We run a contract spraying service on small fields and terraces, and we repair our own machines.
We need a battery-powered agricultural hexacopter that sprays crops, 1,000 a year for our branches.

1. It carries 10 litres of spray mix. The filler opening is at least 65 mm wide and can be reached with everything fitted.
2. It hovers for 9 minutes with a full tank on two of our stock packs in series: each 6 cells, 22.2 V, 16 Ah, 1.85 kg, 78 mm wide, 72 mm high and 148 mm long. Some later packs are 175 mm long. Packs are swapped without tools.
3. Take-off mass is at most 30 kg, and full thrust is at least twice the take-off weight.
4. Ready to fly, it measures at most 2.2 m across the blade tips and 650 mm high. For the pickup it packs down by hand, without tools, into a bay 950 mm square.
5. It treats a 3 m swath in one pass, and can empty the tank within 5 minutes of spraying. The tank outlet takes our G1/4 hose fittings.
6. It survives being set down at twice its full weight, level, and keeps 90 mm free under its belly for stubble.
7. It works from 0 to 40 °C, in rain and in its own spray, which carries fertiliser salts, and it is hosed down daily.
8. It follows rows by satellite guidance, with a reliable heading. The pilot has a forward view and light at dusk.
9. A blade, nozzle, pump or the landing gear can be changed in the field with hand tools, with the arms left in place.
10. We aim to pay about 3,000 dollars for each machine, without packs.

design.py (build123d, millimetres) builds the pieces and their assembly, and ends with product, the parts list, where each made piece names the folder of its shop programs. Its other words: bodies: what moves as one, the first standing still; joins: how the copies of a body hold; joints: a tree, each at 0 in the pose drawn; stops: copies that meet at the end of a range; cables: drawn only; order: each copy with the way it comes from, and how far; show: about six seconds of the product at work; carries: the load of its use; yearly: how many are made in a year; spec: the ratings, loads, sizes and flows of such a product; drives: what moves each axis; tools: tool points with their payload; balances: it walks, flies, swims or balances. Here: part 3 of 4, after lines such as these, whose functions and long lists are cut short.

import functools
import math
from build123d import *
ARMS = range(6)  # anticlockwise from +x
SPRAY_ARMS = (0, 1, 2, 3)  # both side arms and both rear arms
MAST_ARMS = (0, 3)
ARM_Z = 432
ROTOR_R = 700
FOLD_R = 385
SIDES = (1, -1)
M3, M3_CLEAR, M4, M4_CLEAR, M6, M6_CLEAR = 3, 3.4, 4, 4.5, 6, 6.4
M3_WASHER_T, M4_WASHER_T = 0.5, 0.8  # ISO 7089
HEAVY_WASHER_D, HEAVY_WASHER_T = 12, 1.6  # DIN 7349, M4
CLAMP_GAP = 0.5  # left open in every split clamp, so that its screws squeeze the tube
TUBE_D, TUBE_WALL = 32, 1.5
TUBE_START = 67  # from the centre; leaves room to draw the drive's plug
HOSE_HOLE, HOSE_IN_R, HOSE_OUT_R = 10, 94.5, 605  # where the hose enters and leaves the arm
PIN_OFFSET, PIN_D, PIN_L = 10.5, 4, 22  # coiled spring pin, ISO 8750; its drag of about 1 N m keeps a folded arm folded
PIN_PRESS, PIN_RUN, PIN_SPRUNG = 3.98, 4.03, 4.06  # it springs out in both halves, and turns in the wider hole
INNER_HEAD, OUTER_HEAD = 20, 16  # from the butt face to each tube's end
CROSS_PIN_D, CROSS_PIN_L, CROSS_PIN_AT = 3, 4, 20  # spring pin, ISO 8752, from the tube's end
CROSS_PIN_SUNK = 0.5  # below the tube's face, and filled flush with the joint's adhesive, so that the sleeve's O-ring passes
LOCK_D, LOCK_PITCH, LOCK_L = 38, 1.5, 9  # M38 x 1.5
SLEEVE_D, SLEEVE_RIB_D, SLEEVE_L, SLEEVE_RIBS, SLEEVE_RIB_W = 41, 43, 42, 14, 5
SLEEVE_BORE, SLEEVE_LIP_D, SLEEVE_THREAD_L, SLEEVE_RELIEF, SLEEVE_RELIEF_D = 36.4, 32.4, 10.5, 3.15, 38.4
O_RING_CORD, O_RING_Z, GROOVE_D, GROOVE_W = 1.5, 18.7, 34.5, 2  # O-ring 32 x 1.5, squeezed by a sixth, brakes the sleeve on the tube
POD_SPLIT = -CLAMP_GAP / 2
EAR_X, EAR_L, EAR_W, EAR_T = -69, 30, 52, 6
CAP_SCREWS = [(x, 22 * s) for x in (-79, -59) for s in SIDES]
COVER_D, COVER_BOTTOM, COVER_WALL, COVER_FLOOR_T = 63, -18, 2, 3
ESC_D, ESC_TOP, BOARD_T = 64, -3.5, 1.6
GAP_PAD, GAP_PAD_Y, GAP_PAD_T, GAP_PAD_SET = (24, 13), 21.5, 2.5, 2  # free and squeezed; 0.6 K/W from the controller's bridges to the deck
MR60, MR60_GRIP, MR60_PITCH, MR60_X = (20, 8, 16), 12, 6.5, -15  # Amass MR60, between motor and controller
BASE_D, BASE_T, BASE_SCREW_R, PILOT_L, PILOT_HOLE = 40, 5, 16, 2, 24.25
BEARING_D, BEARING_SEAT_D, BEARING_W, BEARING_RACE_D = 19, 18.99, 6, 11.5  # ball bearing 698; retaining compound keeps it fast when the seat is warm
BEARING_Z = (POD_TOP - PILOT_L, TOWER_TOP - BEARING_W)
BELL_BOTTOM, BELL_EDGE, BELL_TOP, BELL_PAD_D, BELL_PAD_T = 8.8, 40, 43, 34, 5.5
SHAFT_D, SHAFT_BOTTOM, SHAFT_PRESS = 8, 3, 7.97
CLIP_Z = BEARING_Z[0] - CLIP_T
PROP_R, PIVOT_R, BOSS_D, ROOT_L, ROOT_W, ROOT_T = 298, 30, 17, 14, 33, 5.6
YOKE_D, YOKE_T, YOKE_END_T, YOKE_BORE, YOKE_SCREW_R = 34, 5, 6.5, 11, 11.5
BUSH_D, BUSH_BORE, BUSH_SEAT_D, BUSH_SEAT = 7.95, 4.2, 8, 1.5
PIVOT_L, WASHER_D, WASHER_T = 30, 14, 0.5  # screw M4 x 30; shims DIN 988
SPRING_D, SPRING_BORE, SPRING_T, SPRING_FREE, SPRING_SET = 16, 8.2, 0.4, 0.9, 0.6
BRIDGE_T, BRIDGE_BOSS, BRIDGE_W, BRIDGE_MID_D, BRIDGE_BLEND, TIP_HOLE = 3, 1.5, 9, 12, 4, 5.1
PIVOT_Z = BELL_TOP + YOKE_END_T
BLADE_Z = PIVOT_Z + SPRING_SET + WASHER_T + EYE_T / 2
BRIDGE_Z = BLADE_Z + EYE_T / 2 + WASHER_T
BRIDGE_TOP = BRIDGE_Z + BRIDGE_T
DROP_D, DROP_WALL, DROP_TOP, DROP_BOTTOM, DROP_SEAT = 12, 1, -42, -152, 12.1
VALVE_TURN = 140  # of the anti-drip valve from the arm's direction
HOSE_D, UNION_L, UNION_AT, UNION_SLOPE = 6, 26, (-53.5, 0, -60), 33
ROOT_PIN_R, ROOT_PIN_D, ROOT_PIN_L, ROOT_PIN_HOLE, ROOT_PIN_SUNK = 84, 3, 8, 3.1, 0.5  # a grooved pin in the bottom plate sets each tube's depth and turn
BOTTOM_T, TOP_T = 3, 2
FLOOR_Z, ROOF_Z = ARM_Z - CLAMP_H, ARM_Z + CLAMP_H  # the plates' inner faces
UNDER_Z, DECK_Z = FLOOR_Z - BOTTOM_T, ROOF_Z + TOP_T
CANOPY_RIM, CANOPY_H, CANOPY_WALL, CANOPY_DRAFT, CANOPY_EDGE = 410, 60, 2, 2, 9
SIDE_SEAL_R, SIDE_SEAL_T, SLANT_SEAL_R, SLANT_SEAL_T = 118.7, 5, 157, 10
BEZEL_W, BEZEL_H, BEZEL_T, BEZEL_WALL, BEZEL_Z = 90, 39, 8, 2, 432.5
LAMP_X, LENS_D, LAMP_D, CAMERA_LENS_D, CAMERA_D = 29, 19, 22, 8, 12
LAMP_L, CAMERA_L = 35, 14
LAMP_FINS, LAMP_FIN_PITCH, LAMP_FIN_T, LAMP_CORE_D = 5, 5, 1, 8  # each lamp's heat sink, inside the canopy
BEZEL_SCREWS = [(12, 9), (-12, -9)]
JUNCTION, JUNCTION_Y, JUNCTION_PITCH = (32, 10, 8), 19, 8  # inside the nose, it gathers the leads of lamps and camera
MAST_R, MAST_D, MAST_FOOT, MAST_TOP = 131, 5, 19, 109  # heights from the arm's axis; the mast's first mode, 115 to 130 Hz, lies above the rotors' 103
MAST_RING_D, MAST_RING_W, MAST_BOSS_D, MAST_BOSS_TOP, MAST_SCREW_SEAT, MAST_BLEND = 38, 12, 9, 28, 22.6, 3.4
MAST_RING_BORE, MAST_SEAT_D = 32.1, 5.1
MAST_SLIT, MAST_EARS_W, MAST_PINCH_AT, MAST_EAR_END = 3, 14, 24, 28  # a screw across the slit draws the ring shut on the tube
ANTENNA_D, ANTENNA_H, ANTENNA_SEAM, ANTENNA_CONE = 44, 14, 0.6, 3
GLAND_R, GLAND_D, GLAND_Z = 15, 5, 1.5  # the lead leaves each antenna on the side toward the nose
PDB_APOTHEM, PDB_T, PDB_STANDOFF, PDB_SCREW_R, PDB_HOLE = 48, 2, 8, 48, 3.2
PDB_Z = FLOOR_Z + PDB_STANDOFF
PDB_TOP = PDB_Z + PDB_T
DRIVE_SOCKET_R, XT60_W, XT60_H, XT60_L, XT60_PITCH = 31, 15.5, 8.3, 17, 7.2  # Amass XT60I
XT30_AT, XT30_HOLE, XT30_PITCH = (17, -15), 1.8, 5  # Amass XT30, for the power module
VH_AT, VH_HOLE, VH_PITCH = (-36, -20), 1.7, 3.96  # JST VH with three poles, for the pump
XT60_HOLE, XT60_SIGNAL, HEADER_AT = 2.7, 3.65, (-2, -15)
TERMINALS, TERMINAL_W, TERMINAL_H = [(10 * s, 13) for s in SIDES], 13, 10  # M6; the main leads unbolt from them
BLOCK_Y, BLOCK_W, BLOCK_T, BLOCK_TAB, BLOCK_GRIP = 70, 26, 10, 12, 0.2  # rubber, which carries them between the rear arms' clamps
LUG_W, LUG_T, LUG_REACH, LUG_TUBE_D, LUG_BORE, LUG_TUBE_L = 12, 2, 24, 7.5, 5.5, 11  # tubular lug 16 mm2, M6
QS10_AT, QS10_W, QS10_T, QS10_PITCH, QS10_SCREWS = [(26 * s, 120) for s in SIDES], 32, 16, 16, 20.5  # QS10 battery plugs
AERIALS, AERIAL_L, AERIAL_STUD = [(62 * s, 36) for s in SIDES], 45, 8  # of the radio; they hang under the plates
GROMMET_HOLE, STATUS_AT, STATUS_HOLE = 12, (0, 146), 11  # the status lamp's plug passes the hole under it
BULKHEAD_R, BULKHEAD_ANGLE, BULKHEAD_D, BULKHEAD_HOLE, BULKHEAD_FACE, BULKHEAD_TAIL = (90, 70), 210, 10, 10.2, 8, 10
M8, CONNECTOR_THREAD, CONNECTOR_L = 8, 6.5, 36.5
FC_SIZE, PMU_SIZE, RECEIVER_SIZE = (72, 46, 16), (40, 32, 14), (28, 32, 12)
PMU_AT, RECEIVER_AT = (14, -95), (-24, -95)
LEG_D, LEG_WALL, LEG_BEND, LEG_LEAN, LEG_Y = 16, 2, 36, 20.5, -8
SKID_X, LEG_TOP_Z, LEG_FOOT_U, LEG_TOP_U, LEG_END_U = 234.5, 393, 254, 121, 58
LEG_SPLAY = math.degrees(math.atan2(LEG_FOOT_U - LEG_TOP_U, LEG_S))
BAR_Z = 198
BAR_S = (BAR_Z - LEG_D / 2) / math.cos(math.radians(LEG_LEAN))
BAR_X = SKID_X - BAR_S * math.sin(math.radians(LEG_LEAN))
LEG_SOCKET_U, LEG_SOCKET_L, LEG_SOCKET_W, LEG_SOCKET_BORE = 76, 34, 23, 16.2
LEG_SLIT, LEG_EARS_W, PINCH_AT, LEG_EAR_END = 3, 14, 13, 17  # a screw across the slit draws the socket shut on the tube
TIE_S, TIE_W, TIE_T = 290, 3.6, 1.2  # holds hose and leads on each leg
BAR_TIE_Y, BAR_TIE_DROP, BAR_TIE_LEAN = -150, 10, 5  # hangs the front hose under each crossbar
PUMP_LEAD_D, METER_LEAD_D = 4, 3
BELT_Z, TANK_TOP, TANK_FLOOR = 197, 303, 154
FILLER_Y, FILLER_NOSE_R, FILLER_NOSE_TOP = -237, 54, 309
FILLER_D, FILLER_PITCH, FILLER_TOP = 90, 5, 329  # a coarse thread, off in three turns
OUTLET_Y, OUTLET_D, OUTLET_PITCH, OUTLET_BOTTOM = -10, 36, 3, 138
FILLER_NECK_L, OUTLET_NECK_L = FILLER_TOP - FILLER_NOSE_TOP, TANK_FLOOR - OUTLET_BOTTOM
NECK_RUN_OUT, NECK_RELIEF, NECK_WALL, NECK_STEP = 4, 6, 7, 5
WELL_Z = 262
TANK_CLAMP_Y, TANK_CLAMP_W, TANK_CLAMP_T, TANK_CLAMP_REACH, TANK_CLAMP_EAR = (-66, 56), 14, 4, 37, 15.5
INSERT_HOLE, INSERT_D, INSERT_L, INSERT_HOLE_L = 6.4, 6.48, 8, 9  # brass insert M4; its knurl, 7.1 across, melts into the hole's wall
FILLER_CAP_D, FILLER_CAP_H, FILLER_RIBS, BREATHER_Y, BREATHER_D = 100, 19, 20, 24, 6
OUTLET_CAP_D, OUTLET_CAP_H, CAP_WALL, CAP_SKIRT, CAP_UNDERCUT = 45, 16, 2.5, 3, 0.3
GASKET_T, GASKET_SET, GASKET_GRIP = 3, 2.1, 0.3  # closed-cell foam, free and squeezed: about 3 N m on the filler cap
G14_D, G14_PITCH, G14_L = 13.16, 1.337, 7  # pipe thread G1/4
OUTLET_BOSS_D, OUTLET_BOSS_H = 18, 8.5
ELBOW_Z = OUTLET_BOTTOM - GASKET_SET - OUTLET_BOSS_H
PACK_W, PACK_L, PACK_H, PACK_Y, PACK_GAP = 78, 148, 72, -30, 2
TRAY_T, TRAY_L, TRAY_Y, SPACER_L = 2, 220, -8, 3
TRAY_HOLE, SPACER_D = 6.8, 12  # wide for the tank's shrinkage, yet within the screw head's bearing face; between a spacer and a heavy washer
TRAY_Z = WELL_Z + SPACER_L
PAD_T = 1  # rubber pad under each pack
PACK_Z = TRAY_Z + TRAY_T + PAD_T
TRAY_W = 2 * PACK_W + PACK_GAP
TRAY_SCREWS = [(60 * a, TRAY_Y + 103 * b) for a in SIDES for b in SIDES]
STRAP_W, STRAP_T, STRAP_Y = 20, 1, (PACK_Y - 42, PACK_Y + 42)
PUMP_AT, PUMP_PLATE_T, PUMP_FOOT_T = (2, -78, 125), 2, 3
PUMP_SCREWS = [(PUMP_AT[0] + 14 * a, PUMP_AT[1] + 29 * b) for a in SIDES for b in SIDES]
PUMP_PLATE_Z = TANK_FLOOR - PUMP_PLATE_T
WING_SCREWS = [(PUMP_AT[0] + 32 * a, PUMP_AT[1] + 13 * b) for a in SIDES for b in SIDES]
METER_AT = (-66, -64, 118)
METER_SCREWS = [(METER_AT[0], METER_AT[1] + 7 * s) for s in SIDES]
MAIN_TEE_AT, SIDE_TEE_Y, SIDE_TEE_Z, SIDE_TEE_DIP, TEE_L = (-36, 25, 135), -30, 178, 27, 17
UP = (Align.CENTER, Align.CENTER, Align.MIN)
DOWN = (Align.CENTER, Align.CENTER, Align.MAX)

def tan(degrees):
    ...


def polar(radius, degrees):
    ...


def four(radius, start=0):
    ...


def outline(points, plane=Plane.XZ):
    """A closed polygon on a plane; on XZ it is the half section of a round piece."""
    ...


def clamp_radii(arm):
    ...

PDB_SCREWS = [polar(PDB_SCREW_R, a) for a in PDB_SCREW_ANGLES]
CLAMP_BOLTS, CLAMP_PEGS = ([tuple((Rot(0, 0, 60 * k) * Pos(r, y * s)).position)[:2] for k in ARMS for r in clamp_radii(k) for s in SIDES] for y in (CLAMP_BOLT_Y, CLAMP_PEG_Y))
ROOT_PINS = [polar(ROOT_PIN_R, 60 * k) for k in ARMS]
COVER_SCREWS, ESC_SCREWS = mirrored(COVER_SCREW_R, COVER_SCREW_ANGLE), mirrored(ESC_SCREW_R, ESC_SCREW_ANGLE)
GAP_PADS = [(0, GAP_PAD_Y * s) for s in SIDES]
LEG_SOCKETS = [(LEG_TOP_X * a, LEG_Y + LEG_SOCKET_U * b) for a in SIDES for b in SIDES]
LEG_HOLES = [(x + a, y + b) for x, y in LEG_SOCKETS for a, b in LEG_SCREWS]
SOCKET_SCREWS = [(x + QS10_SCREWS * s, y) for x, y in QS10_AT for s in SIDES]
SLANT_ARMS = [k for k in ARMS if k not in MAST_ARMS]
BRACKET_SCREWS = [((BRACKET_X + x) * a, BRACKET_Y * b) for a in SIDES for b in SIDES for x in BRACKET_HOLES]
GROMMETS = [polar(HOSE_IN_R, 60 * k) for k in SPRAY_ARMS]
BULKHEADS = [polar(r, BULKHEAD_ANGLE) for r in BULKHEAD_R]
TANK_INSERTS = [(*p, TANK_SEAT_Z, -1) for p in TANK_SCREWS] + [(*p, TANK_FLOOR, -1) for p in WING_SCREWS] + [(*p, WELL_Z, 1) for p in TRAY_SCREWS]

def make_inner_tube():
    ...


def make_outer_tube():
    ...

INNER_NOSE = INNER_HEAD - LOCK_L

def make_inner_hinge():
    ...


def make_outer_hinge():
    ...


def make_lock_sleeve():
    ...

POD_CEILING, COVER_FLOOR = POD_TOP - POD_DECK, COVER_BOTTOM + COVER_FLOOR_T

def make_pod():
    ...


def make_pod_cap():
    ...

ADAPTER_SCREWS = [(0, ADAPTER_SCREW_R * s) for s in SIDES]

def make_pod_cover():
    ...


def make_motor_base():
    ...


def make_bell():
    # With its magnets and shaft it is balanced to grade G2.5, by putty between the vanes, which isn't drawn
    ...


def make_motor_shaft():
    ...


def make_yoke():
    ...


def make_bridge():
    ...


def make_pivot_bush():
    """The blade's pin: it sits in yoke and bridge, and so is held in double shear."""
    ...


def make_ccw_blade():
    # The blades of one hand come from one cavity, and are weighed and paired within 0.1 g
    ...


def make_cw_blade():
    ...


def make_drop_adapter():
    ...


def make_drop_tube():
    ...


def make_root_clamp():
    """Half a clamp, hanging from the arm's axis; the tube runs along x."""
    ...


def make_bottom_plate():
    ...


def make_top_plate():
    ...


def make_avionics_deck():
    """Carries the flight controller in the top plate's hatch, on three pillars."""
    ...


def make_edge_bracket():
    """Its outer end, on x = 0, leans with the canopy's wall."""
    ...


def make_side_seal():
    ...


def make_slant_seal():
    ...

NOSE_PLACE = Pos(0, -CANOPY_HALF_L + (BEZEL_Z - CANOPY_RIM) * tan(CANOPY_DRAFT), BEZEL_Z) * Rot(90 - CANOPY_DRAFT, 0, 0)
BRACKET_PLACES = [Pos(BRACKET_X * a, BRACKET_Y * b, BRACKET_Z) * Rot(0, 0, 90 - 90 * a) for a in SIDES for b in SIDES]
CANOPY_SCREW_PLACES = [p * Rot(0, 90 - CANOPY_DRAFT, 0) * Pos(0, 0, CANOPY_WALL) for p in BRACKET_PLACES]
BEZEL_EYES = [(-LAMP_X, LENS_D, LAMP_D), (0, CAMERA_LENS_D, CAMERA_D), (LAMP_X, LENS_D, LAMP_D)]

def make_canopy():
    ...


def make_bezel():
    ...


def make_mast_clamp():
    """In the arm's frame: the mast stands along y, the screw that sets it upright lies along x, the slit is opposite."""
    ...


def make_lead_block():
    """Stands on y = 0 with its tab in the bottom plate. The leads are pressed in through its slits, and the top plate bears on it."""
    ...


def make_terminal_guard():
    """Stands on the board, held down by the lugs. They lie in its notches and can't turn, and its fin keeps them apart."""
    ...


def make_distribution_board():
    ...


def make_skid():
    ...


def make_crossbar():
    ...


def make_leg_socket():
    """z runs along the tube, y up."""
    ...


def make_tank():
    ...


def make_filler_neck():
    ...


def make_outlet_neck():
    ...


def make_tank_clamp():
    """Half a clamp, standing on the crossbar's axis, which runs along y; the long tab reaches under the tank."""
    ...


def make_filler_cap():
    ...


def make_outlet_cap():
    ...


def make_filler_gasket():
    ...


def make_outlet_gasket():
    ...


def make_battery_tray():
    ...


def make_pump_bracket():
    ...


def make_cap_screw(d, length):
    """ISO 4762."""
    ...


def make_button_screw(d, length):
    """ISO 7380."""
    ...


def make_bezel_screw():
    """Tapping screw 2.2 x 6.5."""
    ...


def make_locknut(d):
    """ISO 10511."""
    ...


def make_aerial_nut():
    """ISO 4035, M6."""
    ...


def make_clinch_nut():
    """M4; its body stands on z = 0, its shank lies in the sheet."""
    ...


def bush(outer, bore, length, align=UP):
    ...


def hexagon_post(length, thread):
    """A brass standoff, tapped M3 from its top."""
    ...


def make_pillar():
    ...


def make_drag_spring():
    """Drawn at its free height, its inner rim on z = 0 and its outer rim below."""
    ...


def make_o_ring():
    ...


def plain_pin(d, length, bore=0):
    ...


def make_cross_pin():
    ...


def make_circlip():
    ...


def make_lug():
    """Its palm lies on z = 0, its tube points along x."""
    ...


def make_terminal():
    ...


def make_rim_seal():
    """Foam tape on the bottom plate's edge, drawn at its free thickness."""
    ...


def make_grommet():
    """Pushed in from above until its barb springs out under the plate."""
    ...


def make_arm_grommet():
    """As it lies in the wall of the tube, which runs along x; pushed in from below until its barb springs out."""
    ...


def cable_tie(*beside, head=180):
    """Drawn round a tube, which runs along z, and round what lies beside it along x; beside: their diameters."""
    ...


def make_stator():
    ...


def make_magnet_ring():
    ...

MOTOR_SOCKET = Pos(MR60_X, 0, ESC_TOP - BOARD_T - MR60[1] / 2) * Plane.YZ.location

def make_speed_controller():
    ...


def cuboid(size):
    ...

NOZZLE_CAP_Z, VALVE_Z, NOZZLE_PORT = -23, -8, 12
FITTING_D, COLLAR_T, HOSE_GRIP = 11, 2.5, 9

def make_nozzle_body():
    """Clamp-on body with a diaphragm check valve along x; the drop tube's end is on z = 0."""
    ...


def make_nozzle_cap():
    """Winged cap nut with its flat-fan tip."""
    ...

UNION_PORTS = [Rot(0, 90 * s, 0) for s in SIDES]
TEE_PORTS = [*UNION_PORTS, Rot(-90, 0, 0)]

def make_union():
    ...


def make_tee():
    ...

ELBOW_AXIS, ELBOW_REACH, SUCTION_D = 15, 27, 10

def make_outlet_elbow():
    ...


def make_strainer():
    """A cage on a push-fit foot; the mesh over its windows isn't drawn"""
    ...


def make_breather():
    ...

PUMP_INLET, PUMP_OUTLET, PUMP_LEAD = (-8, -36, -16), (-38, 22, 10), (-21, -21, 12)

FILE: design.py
def make_pump():
    """The shaft lies along x: head, crankcase with its foot, motor can."""
    top = PUMP_PLATE_Z - PUMP_AT[2]
    with BuildPart() as pump:
        Box(42, 48, 42)
        chamfer(pump.edges().filter_by(Axis.X), 5)
        with BuildSketch(Plane.XY.offset(top)):
            RectangleRounded(40, 74, 5)
            with Locations(*[(x - PUMP_AT[0], y - PUMP_AT[1]) for x, y in PUMP_SCREWS]):
                Circle(M4_CLEAR / 2, mode=Mode.SUBTRACT)
        extrude(amount=-PUMP_FOOT_T)
        with Locations((0, 0, top)):
            Box(34, 36, 10, align=DOWN)
        revolve(outline([(20, 0), (20, 19), (24, 19), (24, 17), (50, 17), (52, 15), (52, 0)], Plane.XY), Axis.X)
        with Locations((-20, 0, -1)):
            Box(17, 36, 30, align=(Align.MAX, Align.CENTER, Align.CENTER))
        with BuildSketch(Plane.YZ.offset(-37)):
            with Locations((0, -1)), GridLocations(28, 22, 2, 2):
                Circle(2.6)  # head screws
        extrude(amount=-2)
        with BuildSketch(Plane.YZ.offset(-37)):
            with Locations((0, -5)):
                RegularPolygon(4.5, 6, major_radius=False)  # plug of the bypass valve
        extrude(amount=-3)
        with Locations((18, 0, -20)):
            Box(4, 40, 5, align=DOWN)
        with Locations(Location(PUMP_OUTLET, (90, 0, 0))):
            Cylinder(6.5, 40, align=UP)
            Cylinder(HOSE_D / 2 + 0.05, 10, align=UP, mode=Mode.SUBTRACT)
        with Locations(Location(PUMP_INLET, (0, 90, 0))):
            Cylinder(7, 16, align=UP)
            Cylinder(SUCTION_D / 2 + 0.05, 10, align=UP, mode=Mode.SUBTRACT)
        with Locations((2, PUMP_INLET[1], PUMP_INLET[2] + 2)):
            Box(8, 14, 8, align=(Align.CENTER, Align.MIN, Align.CENTER))
        room = [(-16, 0), (-16, 4.03), (-10, 4.03), (-10, 13), (8, 13), (8, 4.03), (22, 4.03), (22, 10.5), (46, 10.5), (46, 0)]
        revolve(outline(room, Plane.XY), Axis.X, mode=Mode.SUBTRACT)
    return pump.part


def make_pump_rotor():
    with BuildPart() as rotor:
        revolve(outline([(-15.9, 0), (-15.9, 4), (22.1, 4), (22.1, 10), (45, 10), (45, 0)], Plane.XY), Axis.X)
        with Locations(Location((-1, 0, 1.5), (0, 90, 0))):
            Cylinder(11, 8)  # eccentric with its ball bearing
    return rotor.part


METER_PORT = 18


def make_flow_meter():
    top = PUMP_PLATE_Z - METER_AT[2]
    with BuildPart() as meter:
        with BuildSketch(Plane.YZ):
            RectangleRounded(25, 25, 6)
        extrude(amount=11, both=True)
        Cylinder(9, 26, rotation=(0, 90, 0))
        Cylinder(6.5, 2 * METER_PORT, rotation=(90, 0, 0))
        posts = [(0, y - METER_AT[1]) for _, y in METER_SCREWS]
        with Locations(*posts):
            Cylinder(2.6, top, align=UP)
        with Locations(*[(*p, top) for p in posts]):
            Cylinder(M3 / 2, 8, align=DOWN, mode=Mode.SUBTRACT)
        Cylinder(SUCTION_D / 2 + 0.05, 2 * METER_PORT, rotation=(90, 0, 0), mode=Mode.SUBTRACT)
    return meter.part


def make_pack():
    with BuildPart() as pack:
        Box(PACK_W, PACK_L, PACK_H, align=UP)
        fillet(pack.edges(), 3)
        for s in SIDES:  # the shrink sleeve leaves each end open
            with BuildSketch(Plane.XZ.offset(s * PACK_L / 2)):
                with Locations((0, PACK_H / 2)):
                    RectangleRounded(PACK_W - 18, PACK_H - 20, 12)
            extrude(amount=-s * 1.2, mode=Mode.SUBTRACT)
    return pack.part


def make_strap():
    high = PACK_Z + PACK_H - TRAY_Z
    with BuildPart() as strap:
        with BuildSketch(Plane.XZ) as loop:
            Rectangle(TRAY_W, high, align=(Align.CENTER, Align.MIN))
            fillet(loop.vertices().group_by(Axis.Y)[-1], 3)
            inside = loop.sketch_local
            offset(amount=STRAP_T)
            add(inside, mode=Mode.SUBTRACT)
        extrude(amount=STRAP_W / 2, both=True)
    return strap.part


def eye(lens_d, body_d, length):
    """A lamp or camera, its shoulder on z = 0 and its lens in front."""
    with BuildPart() as unit:
        with BuildSketch(Plane.XZ):
            with BuildLine():
                Polyline((0, BEZEL_WALL + 0.8), (0, -length), (body_d / 2, -length), (body_d / 2, 0), (lens_d / 2, 0), (lens_d / 2, BEZEL_WALL - 0.4))
                TangentArc((0, BEZEL_WALL + 0.8), (lens_d / 2, BEZEL_WALL - 0.4), tangent=(1, 0))
            make_face()
        revolve(axis=Axis.Z)
    return unit.part


def make_lamp():
    """The tail of its body is grooved into fins, which stand upright in the canopy's air."""
    with BuildPart() as lamp:
        add(eye(LENS_D, LAMP_D, LAMP_L))
        with BuildSketch(Plane.XZ):
            with Locations(*[(LAMP_CORE_D / 2, LAMP_FIN_T + k * LAMP_FIN_PITCH - LAMP_L) for k in range(LAMP_FINS)]):
                Rectangle(LAMP_D / 2, LAMP_FIN_PITCH - LAMP_FIN_T, align=(Align.MIN, Align.MIN))
        revolve(axis=Axis.Z, mode=Mode.SUBTRACT)
    return lamp.part


ANTENNA_Z = MAST_TOP - 5


def make_antenna():
    with BuildPart() as antenna:
        with BuildSketch(Plane.XZ):
            with Locations((0, ANTENNA_H / 2 + 0.5)):
                Ellipse(ANTENNA_D / 2, ANTENNA_H / 2 - 0.5)
            Polygon((0, -ANTENNA_CONE), (MAST_D / 2 + 0.8, -ANTENNA_CONE), (MAST_D, 0), (MAST_D, 4), (0, 4), align=None)
            split(bisect_by=Plane.YZ)
            with Locations((ANTENNA_D / 2, ANTENNA_H / 2 + 0.5)):
                Rectangle(2 * ANTENNA_SEAM, ANTENNA_SEAM, mode=Mode.SUBTRACT)  # between its two shells
        revolve(axis=Axis.Z)
        with Locations((0, -GLAND_R, GLAND_Z)):
            Cylinder(GLAND_D / 2, ANTENNA_H / 3, align=UP)
        with Locations((0, 0, MAST_TOP - ANTENNA_Z)):
            Cylinder(MAST_SEAT_D / 2, ANTENNA_H, align=DOWN, mode=Mode.SUBTRACT)
    return antenna.part


def make_aerial():
    """Its shoulder is on z = 0, its stud points up."""
    with BuildPart() as aerial:
        revolve(outline([(0, -AERIAL_L), (3.5, -AERIAL_L), (4.5, -4), (6, -3), (6, 0), (M6 / 2, 0), (M6 / 2, AERIAL_STUD), (0, AERIAL_STUD)]), Axis.Z)
        fillet(aerial.edges().filter_by(GeomType.CIRCLE).sort_by(Axis.Z)[0], 2.5)
    return aerial.part


def make_mast():
    with BuildPart() as mast:
        Cylinder(MAST_D / 2, MAST_TOP - MAST_FOOT, align=UP)
    return mast.part


def module(size, sockets):
    """A cased module; sockets: x, y and width of each keyed plug that stands out of it."""
    with BuildPart() as case:
        with BuildSketch():
            RectangleRounded(size[0], size[1], 3)
        extrude(amount=size[2])
        chamfer(case.edges().group_by(Axis.Z)[-1], 0.8)
        for x, y, wide in sockets:
            with Locations((x, y, MODULE_PLUG_Z)):
                Box(*((6, wide) if abs(x) == size[0] / 2 else (wide, 6)), 5)
    return case.part


MODULE_PLUG_Z, SIGNAL_PLUG_X, COAX_PLUG_X, VIDEO_PLUG_X, NOSE_PLUG_X = 7.5, -13, 9, 8, -4
FC_X, FC_Y, PMU_Y = FC_SIZE[0] / 2, FC_SIZE[1] / 2, PMU_SIZE[1] / 2


def make_flight_controller():
    return module(FC_SIZE, [(FC_X, 0, 9), (-FC_X, 0, 9), (-FC_X, -13, 7), (SIGNAL_PLUG_X, -FC_Y, 10), (28, -FC_Y, 8), (-24, -FC_Y, 8), (0, FC_Y, 8)])


def make_power_module():
    return module(PMU_SIZE, [(3, PMU_Y, 9), (14, PMU_Y, 6), (-VIDEO_PLUG_X, -PMU_Y, 6)])


NOSE_SOCKET = Pos(NOSE_PLUG_X, -PMU_Y, MODULE_PLUG_Z) * Plane.XZ.location


def make_receiver():
    with BuildPart() as receiver:
        add(module(RECEIVER_SIZE, [(0, PMU_Y, 8), (VIDEO_PLUG_X, -PMU_Y, 6), *[(COAX_PLUG_X * s, PMU_Y, 4) for s in SIDES]]))
        with Locations(NOSE_SOCKET):
            add(xt_socket(*NOSE))
    return receiver.part


def make_bulkhead():
    """Fitted from inside; its flange seats on z = 0, and its mouth looks toward +z."""
    r, core, floor = BULKHEAD_D / 2, 2.7, BULKHEAD_FACE - CONNECTOR_THREAD - 0.5
    outside = [(0, -BULKHEAD_TAIL), (core, -BULKHEAD_TAIL), (core, -7), (r, -7), (r, -2), (6.5, -2), (6.5, 0), (r, 0), (r, BULKHEAD_FACE - 0.4), (r - 0.4, BULKHEAD_FACE)]
    with BuildPart() as socket:
        revolve(outline([*outside, (M8 / 2, BULKHEAD_FACE), (M8 / 2, floor), (core, floor), (core, BULKHEAD_FACE - 0.5), (0, BULKHEAD_FACE - 0.5)]), Axis.Z)
    return socket.part


def make_bulkhead_nut():
    with BuildPart() as nut:
        with BuildSketch():
            RegularPolygon(6, 6, major_radius=False)
            Circle(BULKHEAD_D / 2, mode=Mode.SUBTRACT)
        extrude(amount=2.5)
    return nut.part


def make_connector():
    """Screwed ring, body and gland; the ring's shoulder is on z = 0."""
    screw = [(0, 0), (2.8, 0), (2.8, -CONNECTOR_THREAD), (M8 / 2 - 0.4, -CONNECTOR_THREAD), (M8 / 2, 0.4 - CONNECTOR_THREAD), (M8 / 2, 0)]
    with BuildPart() as plug:
        revolve(outline([*screw, (5, 0), (5, 4.5), (6.25, 4.5), (6.25, CONNECTOR_L - 10), (5.5, CONNECTOR_L - 10), (5.5, CONNECTOR_L), (0, CONNECTOR_L)]), Axis.Z)
    return plug.part


def make_status_lamp():
    with BuildPart() as lamp:
        Cylinder(10, 7, align=DOWN)
        fillet(lamp.edges().sort_by(Axis.Z)[0], 3)
    return lamp.part


def keyed(wide, thick):
    """The section of an XT plug: one end is chamfered, so that it goes in one way only."""
    with BuildSketch() as section:
        Rectangle(wide, thick)
        chamfer(section.vertices().group_by(Axis.X)[0], thick / 3.5)
    return section.sketch


def xt_socket(wide, thick, length):
    with BuildPart() as socket:
        extrude(keyed(wide, thick), length)
        extrude(Pos(0, 0, length) * keyed(wide - 2, thick - 2), -length * 0.45, mode=Mode.SUBTRACT)
    return socket.part


def xt_plug(wide, thick, length, grip):
    """Its shoulder is on z = 0, on the mouth of a socket of that length."""
    with BuildPart() as plug:
        extrude(keyed(wide, thick), grip)
        extrude(keyed(wide - 1.96, thick - 1.96), -length * 0.42)  # a tight push fit
    return plug.part


XT60, XT30, VH, HEADER, QS10 = (XT60_W, XT60_H, XT60_L), (10.2, 5.2, 9), (11.8, 8.5, 9.5), (18, 5.6, 7), (QS10_W, QS10_T, 20)
NOSE = (10, 6.5, 6)  # latching, four poles
XT60_GRIP, SMALL_GRIP, QS10_GRIP, QS10_FLANGE = 11, 5, 22, 3


def make_battery_socket():
    """Panel type, its mouth toward +z, its flange at the back."""
    with BuildPart() as socket:
        add(xt_socket(*QS10))
        with BuildSketch():
            RectangleRounded(2 * QS10_SCREWS + 9, QS10_T + 3, 4)
            add(keyed(QS10_W - 1, QS10_T - 1), mode=Mode.SUBTRACT)
            with Locations((QS10_SCREWS, 0), (-QS10_SCREWS, 0)):
                Circle(M3 / 2, mode=Mode.SUBTRACT)
        extrude(amount=QS10_FLANGE)
    return socket.part


# ================= Places

ARM = [Pos(0, 0, ARM_Z) * Rot(0, 0, 60 * k) for k in ARMS]
POD = [arm * Pos(ROTOR_R, 0, 0) for arm in ARM]
PROP = [pod * Rot(0, 0, 90) for pod in POD]
PIVOT = [prop * Rot(0, 0, 180 * j) * Pos(PIVOT_R, 0, 0) for prop in PROP for j in (0, 1)]
SPRAY_POD = [POD[k] for k in SPRAY_ARMS]
NOZZLE = [pod * Pos(0, 0, DROP_BOTTOM) * Rot(0, 0, VALVE_TURN) for pod in SPRAY_POD]
UNION = [pod * Pos(UNION_AT) * Rot(0, UNION_SLOPE, 0) for pod in SPRAY_POD]
SKID = [Pos(SKID_X * s, LEG_Y, LEG_D / 2) * Rot(0, 0, 90 * s) * Rot(90 - LEG_LEAN, 0, 0) for s in SIDES]
LEG_SOCKET = [Pos(x, y, LEG_TOP_Z) * Rot(0, 0, 90 - math.copysign(90, x)) * Rot(90, 0, 0) for x, y in LEG_SOCKETS]
LEG_BOLT = [Pos(x, y, LEG_TOP_Z) * Rot(0, math.copysign(90, x), 0) for x, y in LEG_SOCKETS]
TANK_CLAMP = [Pos(BAR_X * s, y, BAR_Z) * Rot(0, 0, 90 + 90 * s) for s in SIDES for y in TANK_CLAMP_Y]
FLIP = Rot(180, 0, 0)
IN_WALL = Pos(0, TUBE_D / 2 - CROSS_PIN_SUNK, 0) * Rot(90, 0, 0)
DRIVE_SOCKET = [Rot(0, 0, 60 * k) * Pos(DRIVE_SOCKET_R, 0, PDB_TOP + XT60_H / 2) * Plane.YZ.location * Rot(0, 0, 180) for k in ARMS]  # chamfer toward MINUS_Y
BATTERY_SOCKET = [Pos(x, y, FLOOR_Z + QS10_FLANGE) * FLIP for x, y in QS10_AT]
LUG = [Pos(x, y, PDB_TOP + TERMINAL_H) * Rot(0, 0, 90) for x, y in TERMINALS]
MAIN_TEE = Pos(MAIN_TEE_AT) * Rot(0, 0, 180)
SIDE_TEE = [Pos(BAR_X * s, SIDE_TEE_Y, SIDE_TEE_Z) * Rot(0, 0, 90 * s) * Rot(-SIDE_TEE_DIP, 0, 0) for s in SIDES]
OUTLET_ELBOW = Pos(0, OUTLET_Y, ELBOW_Z) * Rot(0, 180, 0)
ANTENNA = [Pos(*polar(MAST_R, 60 * k), ARM_Z + ANTENNA_Z) for k in MAST_ARMS]
FILLER_CAP = Pos(0, FILLER_Y, FILLER_TOP + GASKET_SET)
PACK_X = (PACK_W + PACK_GAP) / 2
# z runs up each leg, x toward the middle of its skid
ON_LEG = [SKID[j] * Pos(u * (LEG_FOOT_U - TIE_S * tan(LEG_SPLAY)), TIE_S, 0) * Rot(0, 90 + 90 * u, 0) * Rot(0, 0, -LEG_SPLAY) * Rot(-90, 0, 0) for j in (0, 1) for u in SIDES]
UNDER_BAR = [Pos(BAR_X * s, BAR_TIE_Y, BAR_Z) * Rot(0, 0, 90 - 90 * s) * Rot(90, 0, 0) * Rot(0, 0, -90 - BAR_TIE_LEAN) for s in SIDES]
EYE = [NOSE_PLACE * Pos(x, 0, BEZEL_T - BEZEL_WALL) for x, _, _ in BEZEL_EYES]
JUNCTION_PLACE = NOSE_PLACE * Pos(0, JUNCTION_Y, -CANOPY_WALL - JUNCTION[2])
NOSE_PLUG = Pos(*RECEIVER_AT, DECK_Z) * NOSE_SOCKET * Pos(0, 0, NOSE[2])
BULKHEAD = [Pos(x, y, FLOOR_Z) * FLIP for x, y in BULKHEADS]
TANK_CLAMP_FACE = CLAMP_GAP / 2 + TANK_CLAMP_T


def along(k, r):
    """r out along arm k, with z outward."""
    return ARM[k] * Pos(r, 0, 0) * Plane.YZ.location


if __name__ == "__main__":
    inner_tube, outer_tube, inner_hinge, outer_hinge, sleeve = make_inner_tube(), make_outer_tube(), make_inner_hinge(), make_outer_hinge(), make_lock_sleeve()
    pod, pod_cap, pod_cover, motor_base, bell, shaft = make_pod(), make_pod_cap(), make_pod_cover(), make_motor_base(), make_bell(), make_motor_shaft()
    yoke, bridge, ccw_blade, cw_blade = make_yoke(), make_bridge(), make_ccw_blade(), make_cw_blade()
    adapter, drop_tube, root_clamp, edge_bracket, mast_clamp = make_drop_adapter(), make_drop_tube(), make_root_clamp(), make_edge_bracket(), make_mast_clamp()
    skid, crossbar, leg_socket, tank_clamp = make_skid(), make_crossbar(), make_leg_socket(), make_tank_clamp()
    stator, magnet_ring, controller, circlip = make_stator(), make_magnet_ring(), make_speed_controller(), make_circlip()
    inner_ring, outer_ring = bush(BEARING_RACE_D, SHAFT_D, BEARING_W), bush(BEARING_D, BEARING_RACE_D + 0.5, BEARING_W)
    hinge_pin, cross_pin, root_pin = plain_pin(PIN_SPRUNG, PIN_L, PIN_D / 2), make_cross_pin(), plain_pin(ROOT_PIN_D, ROOT_PIN_L)
    pivot_bush, washer, side_seal, slant_seal = make_pivot_bush(), bush(WASHER_D, BUSH_SEAT_D, WASHER_T), make_side_seal(), make_slant_seal()
    nozzle_body, nozzle_cap, union, tee, collar = make_nozzle_body(), make_nozzle_cap(), make_union(), make_tee(), bush(FITTING_D - 0.5, HOSE_D + 0.1, COLLAR_T)
    grommet, arm_grommet, o_ring, hose_tie, bar_tie = make_grommet(), make_arm_grommet(), make_o_ring(), cable_tie(HOSE_D), cable_tie(BAR_TIE_DROP, HOSE_D, head=75)
    standoff, pillar, insert, spacer = hexagon_post(PDB_STANDOFF, PDB_STANDOFF), make_pillar(), bush(INSERT_D, M4, INSERT_L, DOWN), bush(SPACER_D, 4.2, SPACER_L)
    lamp, antenna, mast, pack, pack_pad, strap = make_lamp(), make_antenna(), make_mast(), make_pack(), cuboid((PACK_W, PACK_L, PAD_T)), make_strap()
    drive_socket, drive_plug = xt_socket(*XT60), xt_plug(*XT60, XT60_GRIP)
    motor_plug, terminal, lug, aerial, aerial_nut = xt_plug(*MR60, MR60_GRIP), make_terminal(), make_lug(), make_aerial(), make_aerial_nut()
    battery_socket, battery_plug = make_battery_socket(), xt_plug(*QS10, QS10_GRIP)
    drag_spring, gap_pad, bulkhead, bulkhead_nut, connector = make_drag_spring(), cuboid((*GAP_PAD, GAP_PAD_T)), make_bulkhead(), make_bulkhead_nut(), make_connector()
    m3 = {length: make_button_screw(M3, length) for length in (6, 8, 10)}
    m4 = {length: make_button_screw(M4, length) for length in (10, 14, 16, PIVOT_L)}
    cap_screw, ear_bolt, clamp_bolt, leg_bolt, leg_screw = make_cap_screw(M3, 12), make_cap_screw(M3, 14), make_cap_screw(M3, 50), make_cap_screw(M4, 30), make_cap_screw(M4, 8)
    m3_nut, m4_nut, bezel_screw, lug_screw = make_locknut(M3), make_locknut(M4), make_bezel_screw(), make_button_screw(M6, 8)
    m3_washer, m4_washer, pinch_screw = bush(7, 3.2, M3_WASHER_T), bush(9, 4.3, M4_WASHER_T), make_cap_screw(M4, LEG_EARS_W)
    heavy_washer, clinch_nut = bush(HEAVY_WASHER_D, 4.3, HEAVY_WASHER_T), make_clinch_nut()

    assembly = Compound(children=[
        Pos(0, 0, UNDER_Z) * make_bottom_plate(),  # Bottom plate-1
        Pos(0, 0, ROOF_Z) * make_top_plate(),  # Top plate-1
        *[ARM[k] * Pos(r, 0, 0) * turn * root_clamp for turn in (Pos(), FLIP) for k in ARMS for r in clamp_radii(k)],  # Root clamp
        *[Pos(x, y, UNDER_Z + ROOT_PIN_SUNK) * root_pin for x, y in ROOT_PINS],  # Root pin
        *[Pos(x, y, DECK_Z) * clamp_bolt for x, y in CLAMP_BOLTS],  # Clamp bolt
        *[Pos(x, y, UNDER_Z) * FLIP * m3_nut for x, y in CLAMP_BOLTS],  # Clamp nut
        *[Pos(x, y, FLOOR_Z) * grommet for x, y in GROMMETS],  # Grommet
        BULKHEAD[0] * bulkhead,  # Pump bulkhead-1
        BULKHEAD[1] * bulkhead,  # Meter bulkhead-1

        *[place * Pos(0, 0, BOTTOM_T) * bulkhead_nut for place in BULKHEAD],  # Bulkhead nut
        BULKHEAD[0] * Pos(0, 0, BULKHEAD_FACE) * connector,  # Pump connector-1
        BULKHEAD[1] * Pos(0, 0, BULKHEAD_FACE) * connector,  # Meter connector-1
        Pos(0, BLOCK_Y + BLOCK_T / 2, FLOOR_Z) * Plane.XZ.location * make_lead_block(),  # Lead block-1
        *[place * edge_bracket for place in BRACKET_PLACES],  # Edge bracket
        *[Pos(x, y, UNDER_Z) * FLIP * m3[10] for x, y in BRACKET_SCREWS],  # Bracket screw
        Pos(0, 0, UNDER_Z) * make_rim_seal(),  # Rim seal-1
        *[along(k, SIDE_SEAL_R) * side_seal for k in MAST_ARMS],  # Side seal
        *[along(k, SLANT_SEAL_R) * slant_seal for k in SLANT_ARMS],  # Slant seal
        make_canopy(),  # Canopy-1
        *[place * m3[8] for place in CANOPY_SCREW_PLACES],  # Canopy screw
        NOSE_PLACE * make_bezel(),  # Bezel-1
        *[NOSE_PLACE * Pos(x, y, -CANOPY_WALL) * FLIP * bezel_screw for x, y in BEZEL_SCREWS],  # Bezel screw
        *[place * lamp for place in EYE[::2]],  # Lamp
        EYE[1] * eye(CAMERA_LENS_D, CAMERA_D, CAMERA_L),  # Camera-1
        JUNCTION_PLACE * cuboid(JUNCTION),  # Nose junction-1
        NOSE_PLUG * xt_plug(*NOSE, SMALL_GRIP),  # Nose plug-1
        *[along(k, MAST_R) * mast_clamp for k in MAST_ARMS],  # Mast clamp
        *[along(k, MAST_R) * Rot(0, 90, 0) * Pos(0, 0, MAST_SCREW_SEAT) * m3[8] for k in MAST_ARMS],  # Mast screw
        *[along(k, MAST_R) * Pos(-MAST_PINCH_AT, MAST_EARS_W / 2, 0) * Rot(-90, 0, 0) * ear_bolt for k in MAST_ARMS],  # Mast pinch screw
        *[ARM[k] * Pos(MAST_R, 0, MAST_FOOT) * mast for k in MAST_ARMS],  # Mast
        *[place * antenna for place in ANTENNA],  # Antenna
        Pos(0, 0, PDB_Z) * make_distribution_board(),  # Distribution board-1
        *[Pos(x, y, FLOOR_Z) * standoff for x, y in PDB_SCREWS],  # Standoff
        *[Pos(x, y, UNDER_Z) * FLIP * m3[6] for x, y in PDB_SCREWS],  # Standoff screw
        *[Pos(x, y, PDB_TOP) * pillar for x, y in PDB_SCREWS],  # Pillar
        Pos(0, 0, ROOF_Z) * make_avionics_deck(),  # Avionics deck-1
        *[Pos(x, y, DECK_Z) * m3[6] for x, y in PDB_SCREWS],  # Deck screw
        *[place * drive_socket for place in DRIVE_SOCKET],  # Drive socket
        *[place * Pos(0, 0, XT60_L) * drive_plug for place in DRIVE_SOCKET],  # Drive plug
        Pos(*XT30_AT, PDB_TOP) * xt_socket(*XT30),  # Small socket-1
        Pos(*XT30_AT, PDB_TOP + XT30[2]) * xt_plug(*XT30, SMALL_GRIP),  # Small plug-1
        Pos(*VH_AT, PDB_TOP) * xt_socket(*VH),  # Pump socket-1
        Pos(*VH_AT, PDB_TOP + VH[2]) * xt_plug(*VH, SMALL_GRIP),  # Pump plug-1
        *[Pos(x, y, PDB_TOP) * terminal for x, y in TERMINALS],  # Board terminal
        Pos(0, TERMINALS[0][1], PDB_TOP) * make_terminal_guard(),  # Terminal guard-1
        *[place * lug for place in LUG],  # Lug
        *[place * Pos(0, 0, LUG_T) * lug_screw for place in LUG],  # Lug screw
        Pos(*HEADER_AT, PDB_TOP) * xt_socket(*HEADER),  # Signal socket-1
        Pos(*HEADER_AT, PDB_TOP + HEADER[2]) * xt_plug(*HEADER, SMALL_GRIP),  # Signal plug-1
        *[place * battery_socket for place in BATTERY_SOCKET],  # Battery socket
        *[Pos(x, y, UNDER_Z) * FLIP * m3[6] for x, y in SOCKET_SCREWS],  # Socket screw
        *[place * Pos(0, 0, QS10[2]) * battery_plug for place in BATTERY_SOCKET],  # Battery plug
        Pos(0, 0, DECK_Z) * make_flight_controller(),  # Flight controller-1
        Pos(*PMU_AT, DECK_Z) * make_power_module(),  # Power module-1
        Pos(*RECEIVER_AT, DECK_Z) * make_receiver(),  # Receiver-1
        *[Pos(x, y, UNDER_Z) * aerial for x, y in AERIALS],  # Aerial
        *[Pos(x, y, FLOOR_Z) * aerial_nut for x, y in AERIALS],  # Aerial nut
        Pos(*STATUS_AT, UNDER_Z) * make_status_lamp(),  # Status lamp-1
        *[along(k, TUBE_START) * inner_tube for k in ARMS],  # Inner tube
        *[along(k, FOLD_R) * inner_hinge for k in ARMS],  # Inner hinge
        *[along(k, FOLD_R) * FLIP * outer_hinge for k in ARMS],  # Outer hinge
        *[ARM[k] * Pos(FOLD_R, PIN_OFFSET, -PIN_L / 2) * hinge_pin for k in ARMS],  # Hinge pin
        *[ARM[k] * Pos(FOLD_R - INNER_HEAD - CROSS_PIN_AT, 0, 0) * IN_WALL * cross_pin for k in ARMS],  # Inner cross pin
        *[ARM[k] * Pos(FOLD_R + OUTER_HEAD + CROSS_PIN_AT, 0, 0) * IN_WALL * cross_pin for k in ARMS],  # Outer cross pin
        *[along(k, FOLD_R) * sleeve for k in ARMS],  # Lock sleeve
        *[along(k, FOLD_R + O_RING_Z) * o_ring for k in ARMS],  # Sleeve ring
        *[along(k, FOLD_R + OUTER_HEAD) * outer_tube for k in ARMS],  # Outer tube
        *[ARM[k] * Pos(r, 0, 0) * arm_grommet for r in (HOSE_OUT_R, HOSE_IN_R) for k in SPRAY_ARMS],  # Arm grommet
        *[place * pod for place in POD],  # Pod
        *[place * FLIP * pod_cap for place in POD],  # Pod cap
        *[place * Pos(x, y, EAR_T - POD_SPLIT) * cap_screw for place in POD for x, y in CAP_SCREWS],  # Cap screw
        *[place * controller for place in POD],  # Speed controller
        *[place * Pos(x, y, POD_CEILING - GAP_PAD_SET) * gap_pad for place in POD for x, y in GAP_PADS],  # Gap pad
        *[place * Pos(x, y, ESC_TOP - BOARD_T) * FLIP * m3[8] for place in POD for x, y in ESC_SCREWS],  # Controller screw
        *[place * MOTOR_SOCKET * Pos(0, 0, MR60[2]) * motor_plug for place in POD],  # Motor plug
        *[place * pod_cover for place in POD],  # Pod cover
        *[place * Pos(x, y, COVER_BOTTOM) * FLIP * m3[10] for place in POD for x, y in COVER_SCREWS],  # Cover screw
        *[place * motor_base for place in POD],  # Motor base
        *[place * Pos(x, y, POD_CEILING) * FLIP * m3[8] for place in POD for x, y in four(BASE_SCREW_R, 45)],  # Motor screw
        *[place * stator for place in POD],  # Stator
        *[place * Pos(0, 0, z) * outer_ring for place in POD for z in BEARING_Z],  # Bearing outer ring
        *[place * Pos(0, 0, z) * inner_ring for place in POD for z in BEARING_Z],  # Bearing inner ring
        *[place * shaft for place in PROP],  # Motor shaft
        *[place * Pos(0, 0, CLIP_Z) * circlip for place in PROP],  # Circlip
        *[place * bell for place in PROP],  # Bell
        *[place * magnet_ring for place in PROP],  # Magnet ring
        *[place * Pos(0, 0, BELL_TOP) * yoke for place in PROP],  # Yoke
        *[place * Pos(x, y, BELL_TOP + YOKE_T) * m3[10] for place in PROP for x, y in four(YOKE_SCREW_R, 45)],  # Yoke screw
        *[place * Pos(0, 0, BRIDGE_Z) * bridge for place in PROP],  # Bridge
        *[place * Pos(0, 0, PIVOT_Z - BUSH_SEAT) * pivot_bush for place in PIVOT],  # Pivot bush
        *[place * Pos(0, 0, BRIDGE_TOP + BRIDGE_BOSS) * m4[PIVOT_L] for place in PIVOT],  # Pivot screw
        *[place * Pos(0, 0, PIVOT_Z + SPRING_SET) * drag_spring for place in PIVOT],  # Drag spring
        *[place * Pos(0, 0, PIVOT_Z + SPRING_SET) * washer for place in PIVOT],  # Lower washer
        *[place * Pos(0, 0, BRIDGE_Z - WASHER_T) * washer for place in PIVOT],  # Upper washer
        *[PIVOT[2 * k + j] * Pos(0, 0, BLADE_Z) * ccw_blade for k in ARMS[::2] for j in (0, 1)],  # CCW blade
        *[PIVOT[2 * k + j] * Pos(0, 0, BLADE_Z) * cw_blade for k in ARMS[1::2] for j in (0, 1)],  # CW blade
        *[place * adapter for place in SPRAY_POD],  # Drop adapter
        *[place * Pos(x, y, COVER_FLOOR) * m3[8] for place in SPRAY_POD for x, y in ADAPTER_SCREWS],  # Adapter screw
        *[place * drop_tube for place in SPRAY_POD],  # Drop tube
        *[place * nozzle_body for place in NOZZLE],  # Nozzle body
        *[place * Pos(0, 0, NOZZLE_CAP_Z) * Rot(0, 0, -VALVE_TURN - 90) * nozzle_cap for place in NOZZLE],  # Nozzle cap
        *[place * union for place in UNION],  # Union
        *[place * turn * Pos(0, 0, UNION_L / 2) * collar for place in UNION for turn in UNION_PORTS],  # Union collar
        *[place * skid for place in SKID],  # Skid
        *[place * Pos(0, BAR_S, 0) * crossbar for place in SKID],  # Crossbar
        *[place * leg_socket for place in LEG_SOCKET],  # Leg socket
        *[Pos(x, y, FLOOR_Z) * leg_screw for x, y in LEG_HOLES],  # Leg screw
        *[place * Pos(0, 0, LEG_SOCKET_W / 2) * leg_bolt for place in LEG_BOLT],  # Leg bolt
        *[place * FLIP * Pos(0, 0, LEG_SOCKET_W / 2) * m4_nut for place in LEG_BOLT],  # Leg nut
        *[place * Pos(LEG_EARS_W / 2, -PINCH_AT, 0) * Rot(0, 90, 0) * pinch_screw for place in LEG_SOCKET],  # Pinch screw
        *[place * hose_tie for place in ON_LEG[:2] + ON_LEG[3:]],  # Hose tie
        ON_LEG[2] * cable_tie(HOSE_D, PUMP_LEAD_D, METER_LEAD_D),  # Lead tie-1
        *[place * bar_tie for place in UNDER_BAR],  # Bar tie
        make_tank(),  # Tank-1
        Pos(0, FILLER_Y, FILLER_NOSE_TOP) * make_filler_neck(),  # Filler neck-1
        Pos(0, OUTLET_Y, TANK_FLOOR) * FLIP * make_outlet_neck(),  # Outlet neck-1
        *[Pos(x, y, z) * Rot(90 - 90 * way, 0, 0) * insert for x, y, z, way in TANK_INSERTS],  # Tank insert
        *[place * turn * tank_clamp for turn in (Pos(), FLIP) for place in TANK_CLAMP],  # Tank clamp
        *[place * FLIP * Pos(TANK_CLAMP_REACH, 0, TANK_CLAMP_FACE) * m4_washer for place in TANK_CLAMP],  # Tank washer
        *[place * FLIP * Pos(TANK_CLAMP_REACH, 0, TANK_CLAMP_FACE + M4_WASHER_T) * m4[16] for place in TANK_CLAMP],  # Tank screw
        *[place * turn * Pos(-TANK_CLAMP_EAR, 0, TANK_CLAMP_FACE) * m3_washer for turn in (Pos(), FLIP) for place in TANK_CLAMP],  # Ear washer
        *[place * Pos(-TANK_CLAMP_EAR, 0, TANK_CLAMP_FACE + M3_WASHER_T) * ear_bolt for place in TANK_CLAMP],  # Ear bolt
        *[place * FLIP * Pos(-TANK_CLAMP_EAR, 0, TANK_CLAMP_FACE + M3_WASHER_T) * m3_nut for place in TANK_CLAMP],  # Ear nut
        FILLER_CAP * make_filler_cap(),  # Filler cap-1
        FILLER_CAP * Pos(0, 0, -GASKET_T) * make_filler_gasket(),  # Filler gasket-1
        FILLER_CAP * Pos(0, BREATHER_Y, CAP_WALL) * make_breather(),  # Breather-1
        Pos(0, OUTLET_Y, OUTLET_BOTTOM - GASKET_SET) * FLIP * make_outlet_cap(),  # Outlet cap-1
        Pos(0, OUTLET_Y, OUTLET_BOTTOM - GASKET_SET) * make_outlet_gasket(),  # Outlet gasket-1
        Pos(0, OUTLET_Y, OUTLET_BOTTOM) * make_strainer(),  # Strainer-1
        OUTLET_ELBOW * make_outlet_elbow(),  # Outlet elbow-1
        Pos(0, 0, PUMP_PLATE_Z) * make_pump_bracket(),  # Pump bracket-1
        *[Pos(x, y, TANK_FLOOR) * clinch_nut for x, y in PUMP_SCREWS],  # Pump nut
        *[Pos(x, y, PUMP_PLATE_Z) * FLIP * m4_washer for x, y in WING_SCREWS],  # Pump bracket washer
        *[Pos(x, y, PUMP_PLATE_Z - M4_WASHER_T) * FLIP * m4[10] for x, y in WING_SCREWS],  # Pump bracket screw
        Pos(PUMP_AT) * make_pump(),  # Pump-1
        Pos(PUMP_AT) * make_pump_rotor(),  # Pump rotor-1
        *[Pos(x, y, PUMP_PLATE_Z - PUMP_FOOT_T) * FLIP * m4[10] for x, y in PUMP_SCREWS],  # Pump screw
        Pos(METER_AT) * make_flow_meter(),  # Flow meter-1
        *[Pos(x, y, TANK_FLOOR) * m3[8] for x, y in METER_SCREWS],  # Meter screw
        *[place * tee for place in (MAIN_TEE, *SIDE_TEE)],  # Tee
        *[place * turn * Pos(0, 0, TEE_L) * collar for place in (MAIN_TEE, *SIDE_TEE) for turn in TEE_PORTS],  # Tee collar
        Pos(0, 0, TRAY_Z) * make_battery_tray(),  # Battery tray-1
        *[Pos(x, y, WELL_Z) * spacer for x, y in TRAY_SCREWS],  # Tray spacer
        *[Pos(x, y, TRAY_Z + TRAY_T) * heavy_washer for x, y in TRAY_SCREWS],  # Tray washer
        *[Pos(x, y, TRAY_Z + TRAY_T + HEAVY_WASHER_T) * m4[14] for x, y in TRAY_SCREWS],  # Tray screw
        *[Pos(PACK_X * s, PACK_Y, TRAY_Z + TRAY_T) * pack_pad for s in SIDES],  # Pack pad
        *[Pos(PACK_X * s, PACK_Y, PACK_Z) * pack for s in SIDES],  # Battery pack
        *[Pos(0, y, TRAY_Z) * strap for y in STRAP_Y],  # Strap
    ])


# ================= Product


def made(name, material, finish, **more):
    return {name: {"folder": name.lower().replace(" ", "_"), "material": material, "finish": finish, **more}}


def unit(name, bought, material, finish, grams, **more):
    return {name: {"bought": bought, "material": material, "finish": finish, "grams": grams, **more}}


def standard(size, *names, **more):
    return {name: {"bought": size, **more} for name in names}


def fastener(size, *names, finish="stainless steel"):
    """Stainless A4-80, against the spray's salts."""
    return standard(size, *names, material="stainless steel 316", finish=finish)


def thread(male, d, pitch, start, end):
    return {"male": male, "d": d, "pitch": pitch, "from": list(start), "to": list(end)}


def axial(male, d, pitch, z0, z1, x=0, y=0):
    return thread(male, d, pitch, (x, y, z0), (x, y, z1))


BLACK, ANODISED, NYLON, NATURAL = "#2a2a2c paint", "#262628 anodised", "#2c2c2e plastic", "#e6e6e6 plastic"
ALLOY, DIE_CAST = "aluminium 6061-T6", "aluminium A380"
FOAM = "foam"  # closed-cell EPDM
DARK_STEEL = "#3a3a3c blackened stainless steel"
MOTOR = "frameless brushless outrunner motor 6215, 180 KV, 44.4 V, 1.9 kW, varnished"
PUMP_UNIT = "diaphragm pump with brushless motor, controller and bypass relief valve, 44.4 V 60 W, 5 l/min, 0.35 MPa, IP67"
SHIM_UNIT, CROSS_PIN_UNIT = "shim ring DIN 988 8 x 14 x 0.5, stainless A4", "slotted spring pin ISO 8752 3 x 4, stainless"
UNION_UNIT, TEE_UNIT, TIE_UNIT = "push-in union 6 mm, 1 MPa", "push-in tee 6 mm, 1 MPa", "cable tie 3.6 x 140, nylon, 180 N"
BULKHEAD_THREADS = [axial(True, BULKHEAD_D, 0.75, BULKHEAD_FACE, 0), axial(False, M8, 1, BULKHEAD_FACE, BULKHEAD_FACE - CONNECTOR_THREAD - 0.5)]
CONNECTOR_THREADS = [axial(True, M8, 1, -CONNECTOR_THREAD, 0)]
PIECES = {
    **made("Bottom plate", ALLOY, ANODISED), **made("Top plate", ALLOY, ANODISED), **made("Avionics deck", ALLOY, ANODISED),
    **made("Root clamp", DIE_CAST, BLACK), **made("Edge bracket", ALLOY, "aluminium"),
    **made("Canopy", "ASA", "#f4f4f4 plastic"), **made("Bezel", "ASA", "#1c1c1e plastic"), **made("Mast clamp", ALLOY, ANODISED),
    **made("Side seal", FOAM, "black rubber"), **made("Slant seal", FOAM, "black rubber"),
    **made("Distribution board", "FR4", "black"), **made("Terminal guard", "PA6-GF30", NYLON), **made("Lead block", "rubber", "black rubber"),
    **made("Inner tube", ALLOY, ANODISED), **made("Outer tube", ALLOY, ANODISED),
    **made("Inner hinge", DIE_CAST, BLACK, threads=[axial(True, LOCK_D, LOCK_PITCH, -INNER_HEAD, -INNER_NOSE)]),
    **made("Outer hinge", DIE_CAST, BLACK),
    **made("Lock sleeve", ALLOY, ANODISED, threads=[axial(False, LOCK_D, LOCK_PITCH, -SLEEVE_L / 2, SLEEVE_THREAD_L - SLEEVE_L / 2)]),
    **made("Pod", DIE_CAST, BLACK), **made("Pod cap", DIE_CAST, BLACK), **made("Pod cover", "PA6-GF30", NYLON),
    **made("Motor base", ALLOY, ANODISED), **made("Bell", DIE_CAST, "#343436 paint"), **made("Motor shaft", "stainless steel 420", "stainless steel"),
    **made("Yoke", "aluminium 7075-T6", ANODISED), **made("Bridge", "aluminium 7075-T6", ANODISED), **made("Pivot bush", "stainless steel 303", "stainless steel"),
    **made("CCW blade", "PA6-GF30", "#454547 plastic"), **made("CW blade", "PA6-GF30", "#454547 plastic"),
    **made("Drop adapter", ALLOY, ANODISED), **made("Drop tube", ALLOY, ANODISED),
    **made("Skid", ALLOY, BLACK), **made("Crossbar", ALLOY, BLACK), **made("Leg socket", ALLOY, ANODISED),
    **made("Tank", "HDPE", NATURAL),
    **made("Filler neck", "HDPE", NATURAL, threads=[axial(True, FILLER_D, FILLER_PITCH, FILLER_NECK_L, NECK_RUN_OUT)]),
    **made("Outlet neck", "HDPE", NATURAL, threads=[axial(True, OUTLET_D, OUTLET_PITCH, OUTLET_NECK_L, NECK_RUN_OUT)]),
    **made("Tank clamp", "PA6-GF30", NYLON),
    **made("Filler cap", "PP", NYLON, threads=[axial(False, FILLER_D, FILLER_PITCH, CAP_WALL - FILLER_CAP_H, -NECK_RELIEF)]),
    **made("Outlet cap", "PP", NYLON, threads=[axial(False, OUTLET_D, OUTLET_PITCH, CAP_WALL - OUTLET_CAP_H, -NECK_RELIEF), axial(False, G14_D, G14_PITCH, OUTLET_BOSS_H, 0)]),

    **made("Filler gasket", FOAM, "black rubber"), **made("Outlet gasket", FOAM, "black rubber"),
    **made("Battery tray", "aluminium 5052-H32", ANODISED), **made("Pump bracket", "aluminium 5052-H32", ANODISED),
    **unit("Stator", MOTOR, "electrical steel and copper", "copper", 235), **unit("Magnet ring", MOTOR, "steel and neodymium", "nickel", 97),
    **unit("Speed controller", "field-oriented brushless speed controller, 12S 44.4 V 80 A, with soft start, current limit and MR60 socket, potted", "FR4", "dark green plastic", 75),
    **unit("Gap pad", "soft silicone thermal gap pad 24 x 13 x 2.5, 5 W/m K, tacky", "silicone", "grey rubber", 2.4),
    **unit("Motor plug", "MR60 cable plug, three poles, 60 A", "nylon", "yellow plastic", 6),
    **standard("BEARING 698", "Bearing outer ring", "Bearing inner ring", finish="stainless steel"),
    **unit("Circlip", "shaft circlip DIN 471 8 x 0.8, groove 7.6 x 0.9, stainless spring steel", "stainless steel 301", "stainless steel", 0.235, flexible=True),
    **unit("Lower washer", SHIM_UNIT, "stainless steel 316", "stainless steel", 0.41), **unit("Upper washer", SHIM_UNIT, "stainless steel 316", "stainless steel", 0.41),
    **unit("Drag spring", "disc spring DIN 2093 C, 16 x 8.2 x 0.4, 154 N, stainless", "stainless steel 301", "stainless steel", 0.47, flexible=True),
    **unit("Hinge pin", "coiled spring pin ISO 8750 4 x 22, stainless", "stainless steel", "stainless steel", 1.4),
    **standard("ORING 32x1.5", "Sleeve ring", finish="black rubber"),
    **unit("Inner cross pin", CROSS_PIN_UNIT, "stainless steel", "stainless steel", 0.14), **unit("Outer cross pin", CROSS_PIN_UNIT, "stainless steel", "stainless steel", 0.14),
    **unit("Root pin", "grooved pin ISO 8745 3 x 8, half-length grooves, stainless", "stainless steel", "stainless steel", 0.44),
    **unit("Rim seal", "self-adhesive closed-cell EPDM foam tape 3 x 2.2", FOAM, "black rubber", 1),
    **unit("Nozzle body", "spray nozzle body with diaphragm check valve and 100-mesh stainless strainer, push-in 6 mm, clamp-on for 12 mm tube, G1/4", "acetal", "black plastic", 28, threads=[axial(True, G14_D, G14_PITCH, NOZZLE_CAP_Z - 8, NOZZLE_CAP_Z + 3)]),
    **unit("Nozzle cap", "cap nut G1/4 with flat-fan spray tip 110-015", "acetal", "#d8262a plastic", 6, threads=[axial(False, G14_D, G14_PITCH, 0, -8)]),
    **unit("Union", UNION_UNIT, "pbt", "black plastic", 4), **unit("Union collar", UNION_UNIT, "pom", "#2a2aa0 plastic", 0.3),
    **unit("Tee", TEE_UNIT, "pbt", "black plastic", 7), **unit("Tee collar", TEE_UNIT, "pom", "#2a2aa0 plastic", 0.3),
    **unit("Outlet elbow", "push-in elbow G1/4 with sealing ring, 10 mm, swivelling, 1 MPa", "pbt", "black plastic", 22, threads=[axial(True, G14_D, G14_PITCH, 0, -G14_L)]),
    **unit("Strainer", "push-in tank outlet strainer for a 22 mm bore, 50-mesh stainless screen", "PP", "white plastic", 3),
    **unit("Breather", "push-in breather valve for a 6 mm hole", "silicone", "white plastic", 1.2),
    **unit("Pump", PUMP_UNIT, "nylon", "black plastic", 308), **unit("Pump rotor", PUMP_UNIT, "steel", "steel", 80),
    **unit("Flow meter", "turbine flow meter with Hall sensor, 5 V, 0.3 to 6 l/min", "acetal", "black plastic", 35, threads=[axial(False, M3, 0.5, PUMP_PLATE_Z - METER_AT[2], PUMP_PLATE_Z - METER_AT[2] - 8, y=y - METER_AT[1]) for _, y in METER_SCREWS]),
    **unit("Battery pack", "lithium polymer battery pack 6S 22.2 V 16 Ah 15C, 30C for 10 s, with protection board and thermistor", "lithium polymer", "#2e2e30 plastic", 1850),
    **unit("Strap", "hook-and-loop battery strap 20 x 560", "webbing", "#2e2e30 fabric", 12, flexible=True),
    **unit("Lamp", "LED spot lamp 12 V 3 W, sealed, with a finned and anodised body", "aluminium", "#fff6c0 plastic", 18),
    **unit("Camera", "first-person-view camera 12 V 1 W, sealed", "aluminium", "#3a3a3e plastic", 8),
    **unit("Antenna", "GNSS antenna with compass, 5 V 0.5 W", "ASA", "#e8e8e8 plastic", 30),
    **unit("Mast", "carbon fibre rod 5 x 90", "carbon fibre", "black plastic", 2.8),
    **unit("Flight controller", "flight controller with gyroscopes, accelerometers and barometer, 5 V 3 W", "aluminium", "dark grey paint", 87),
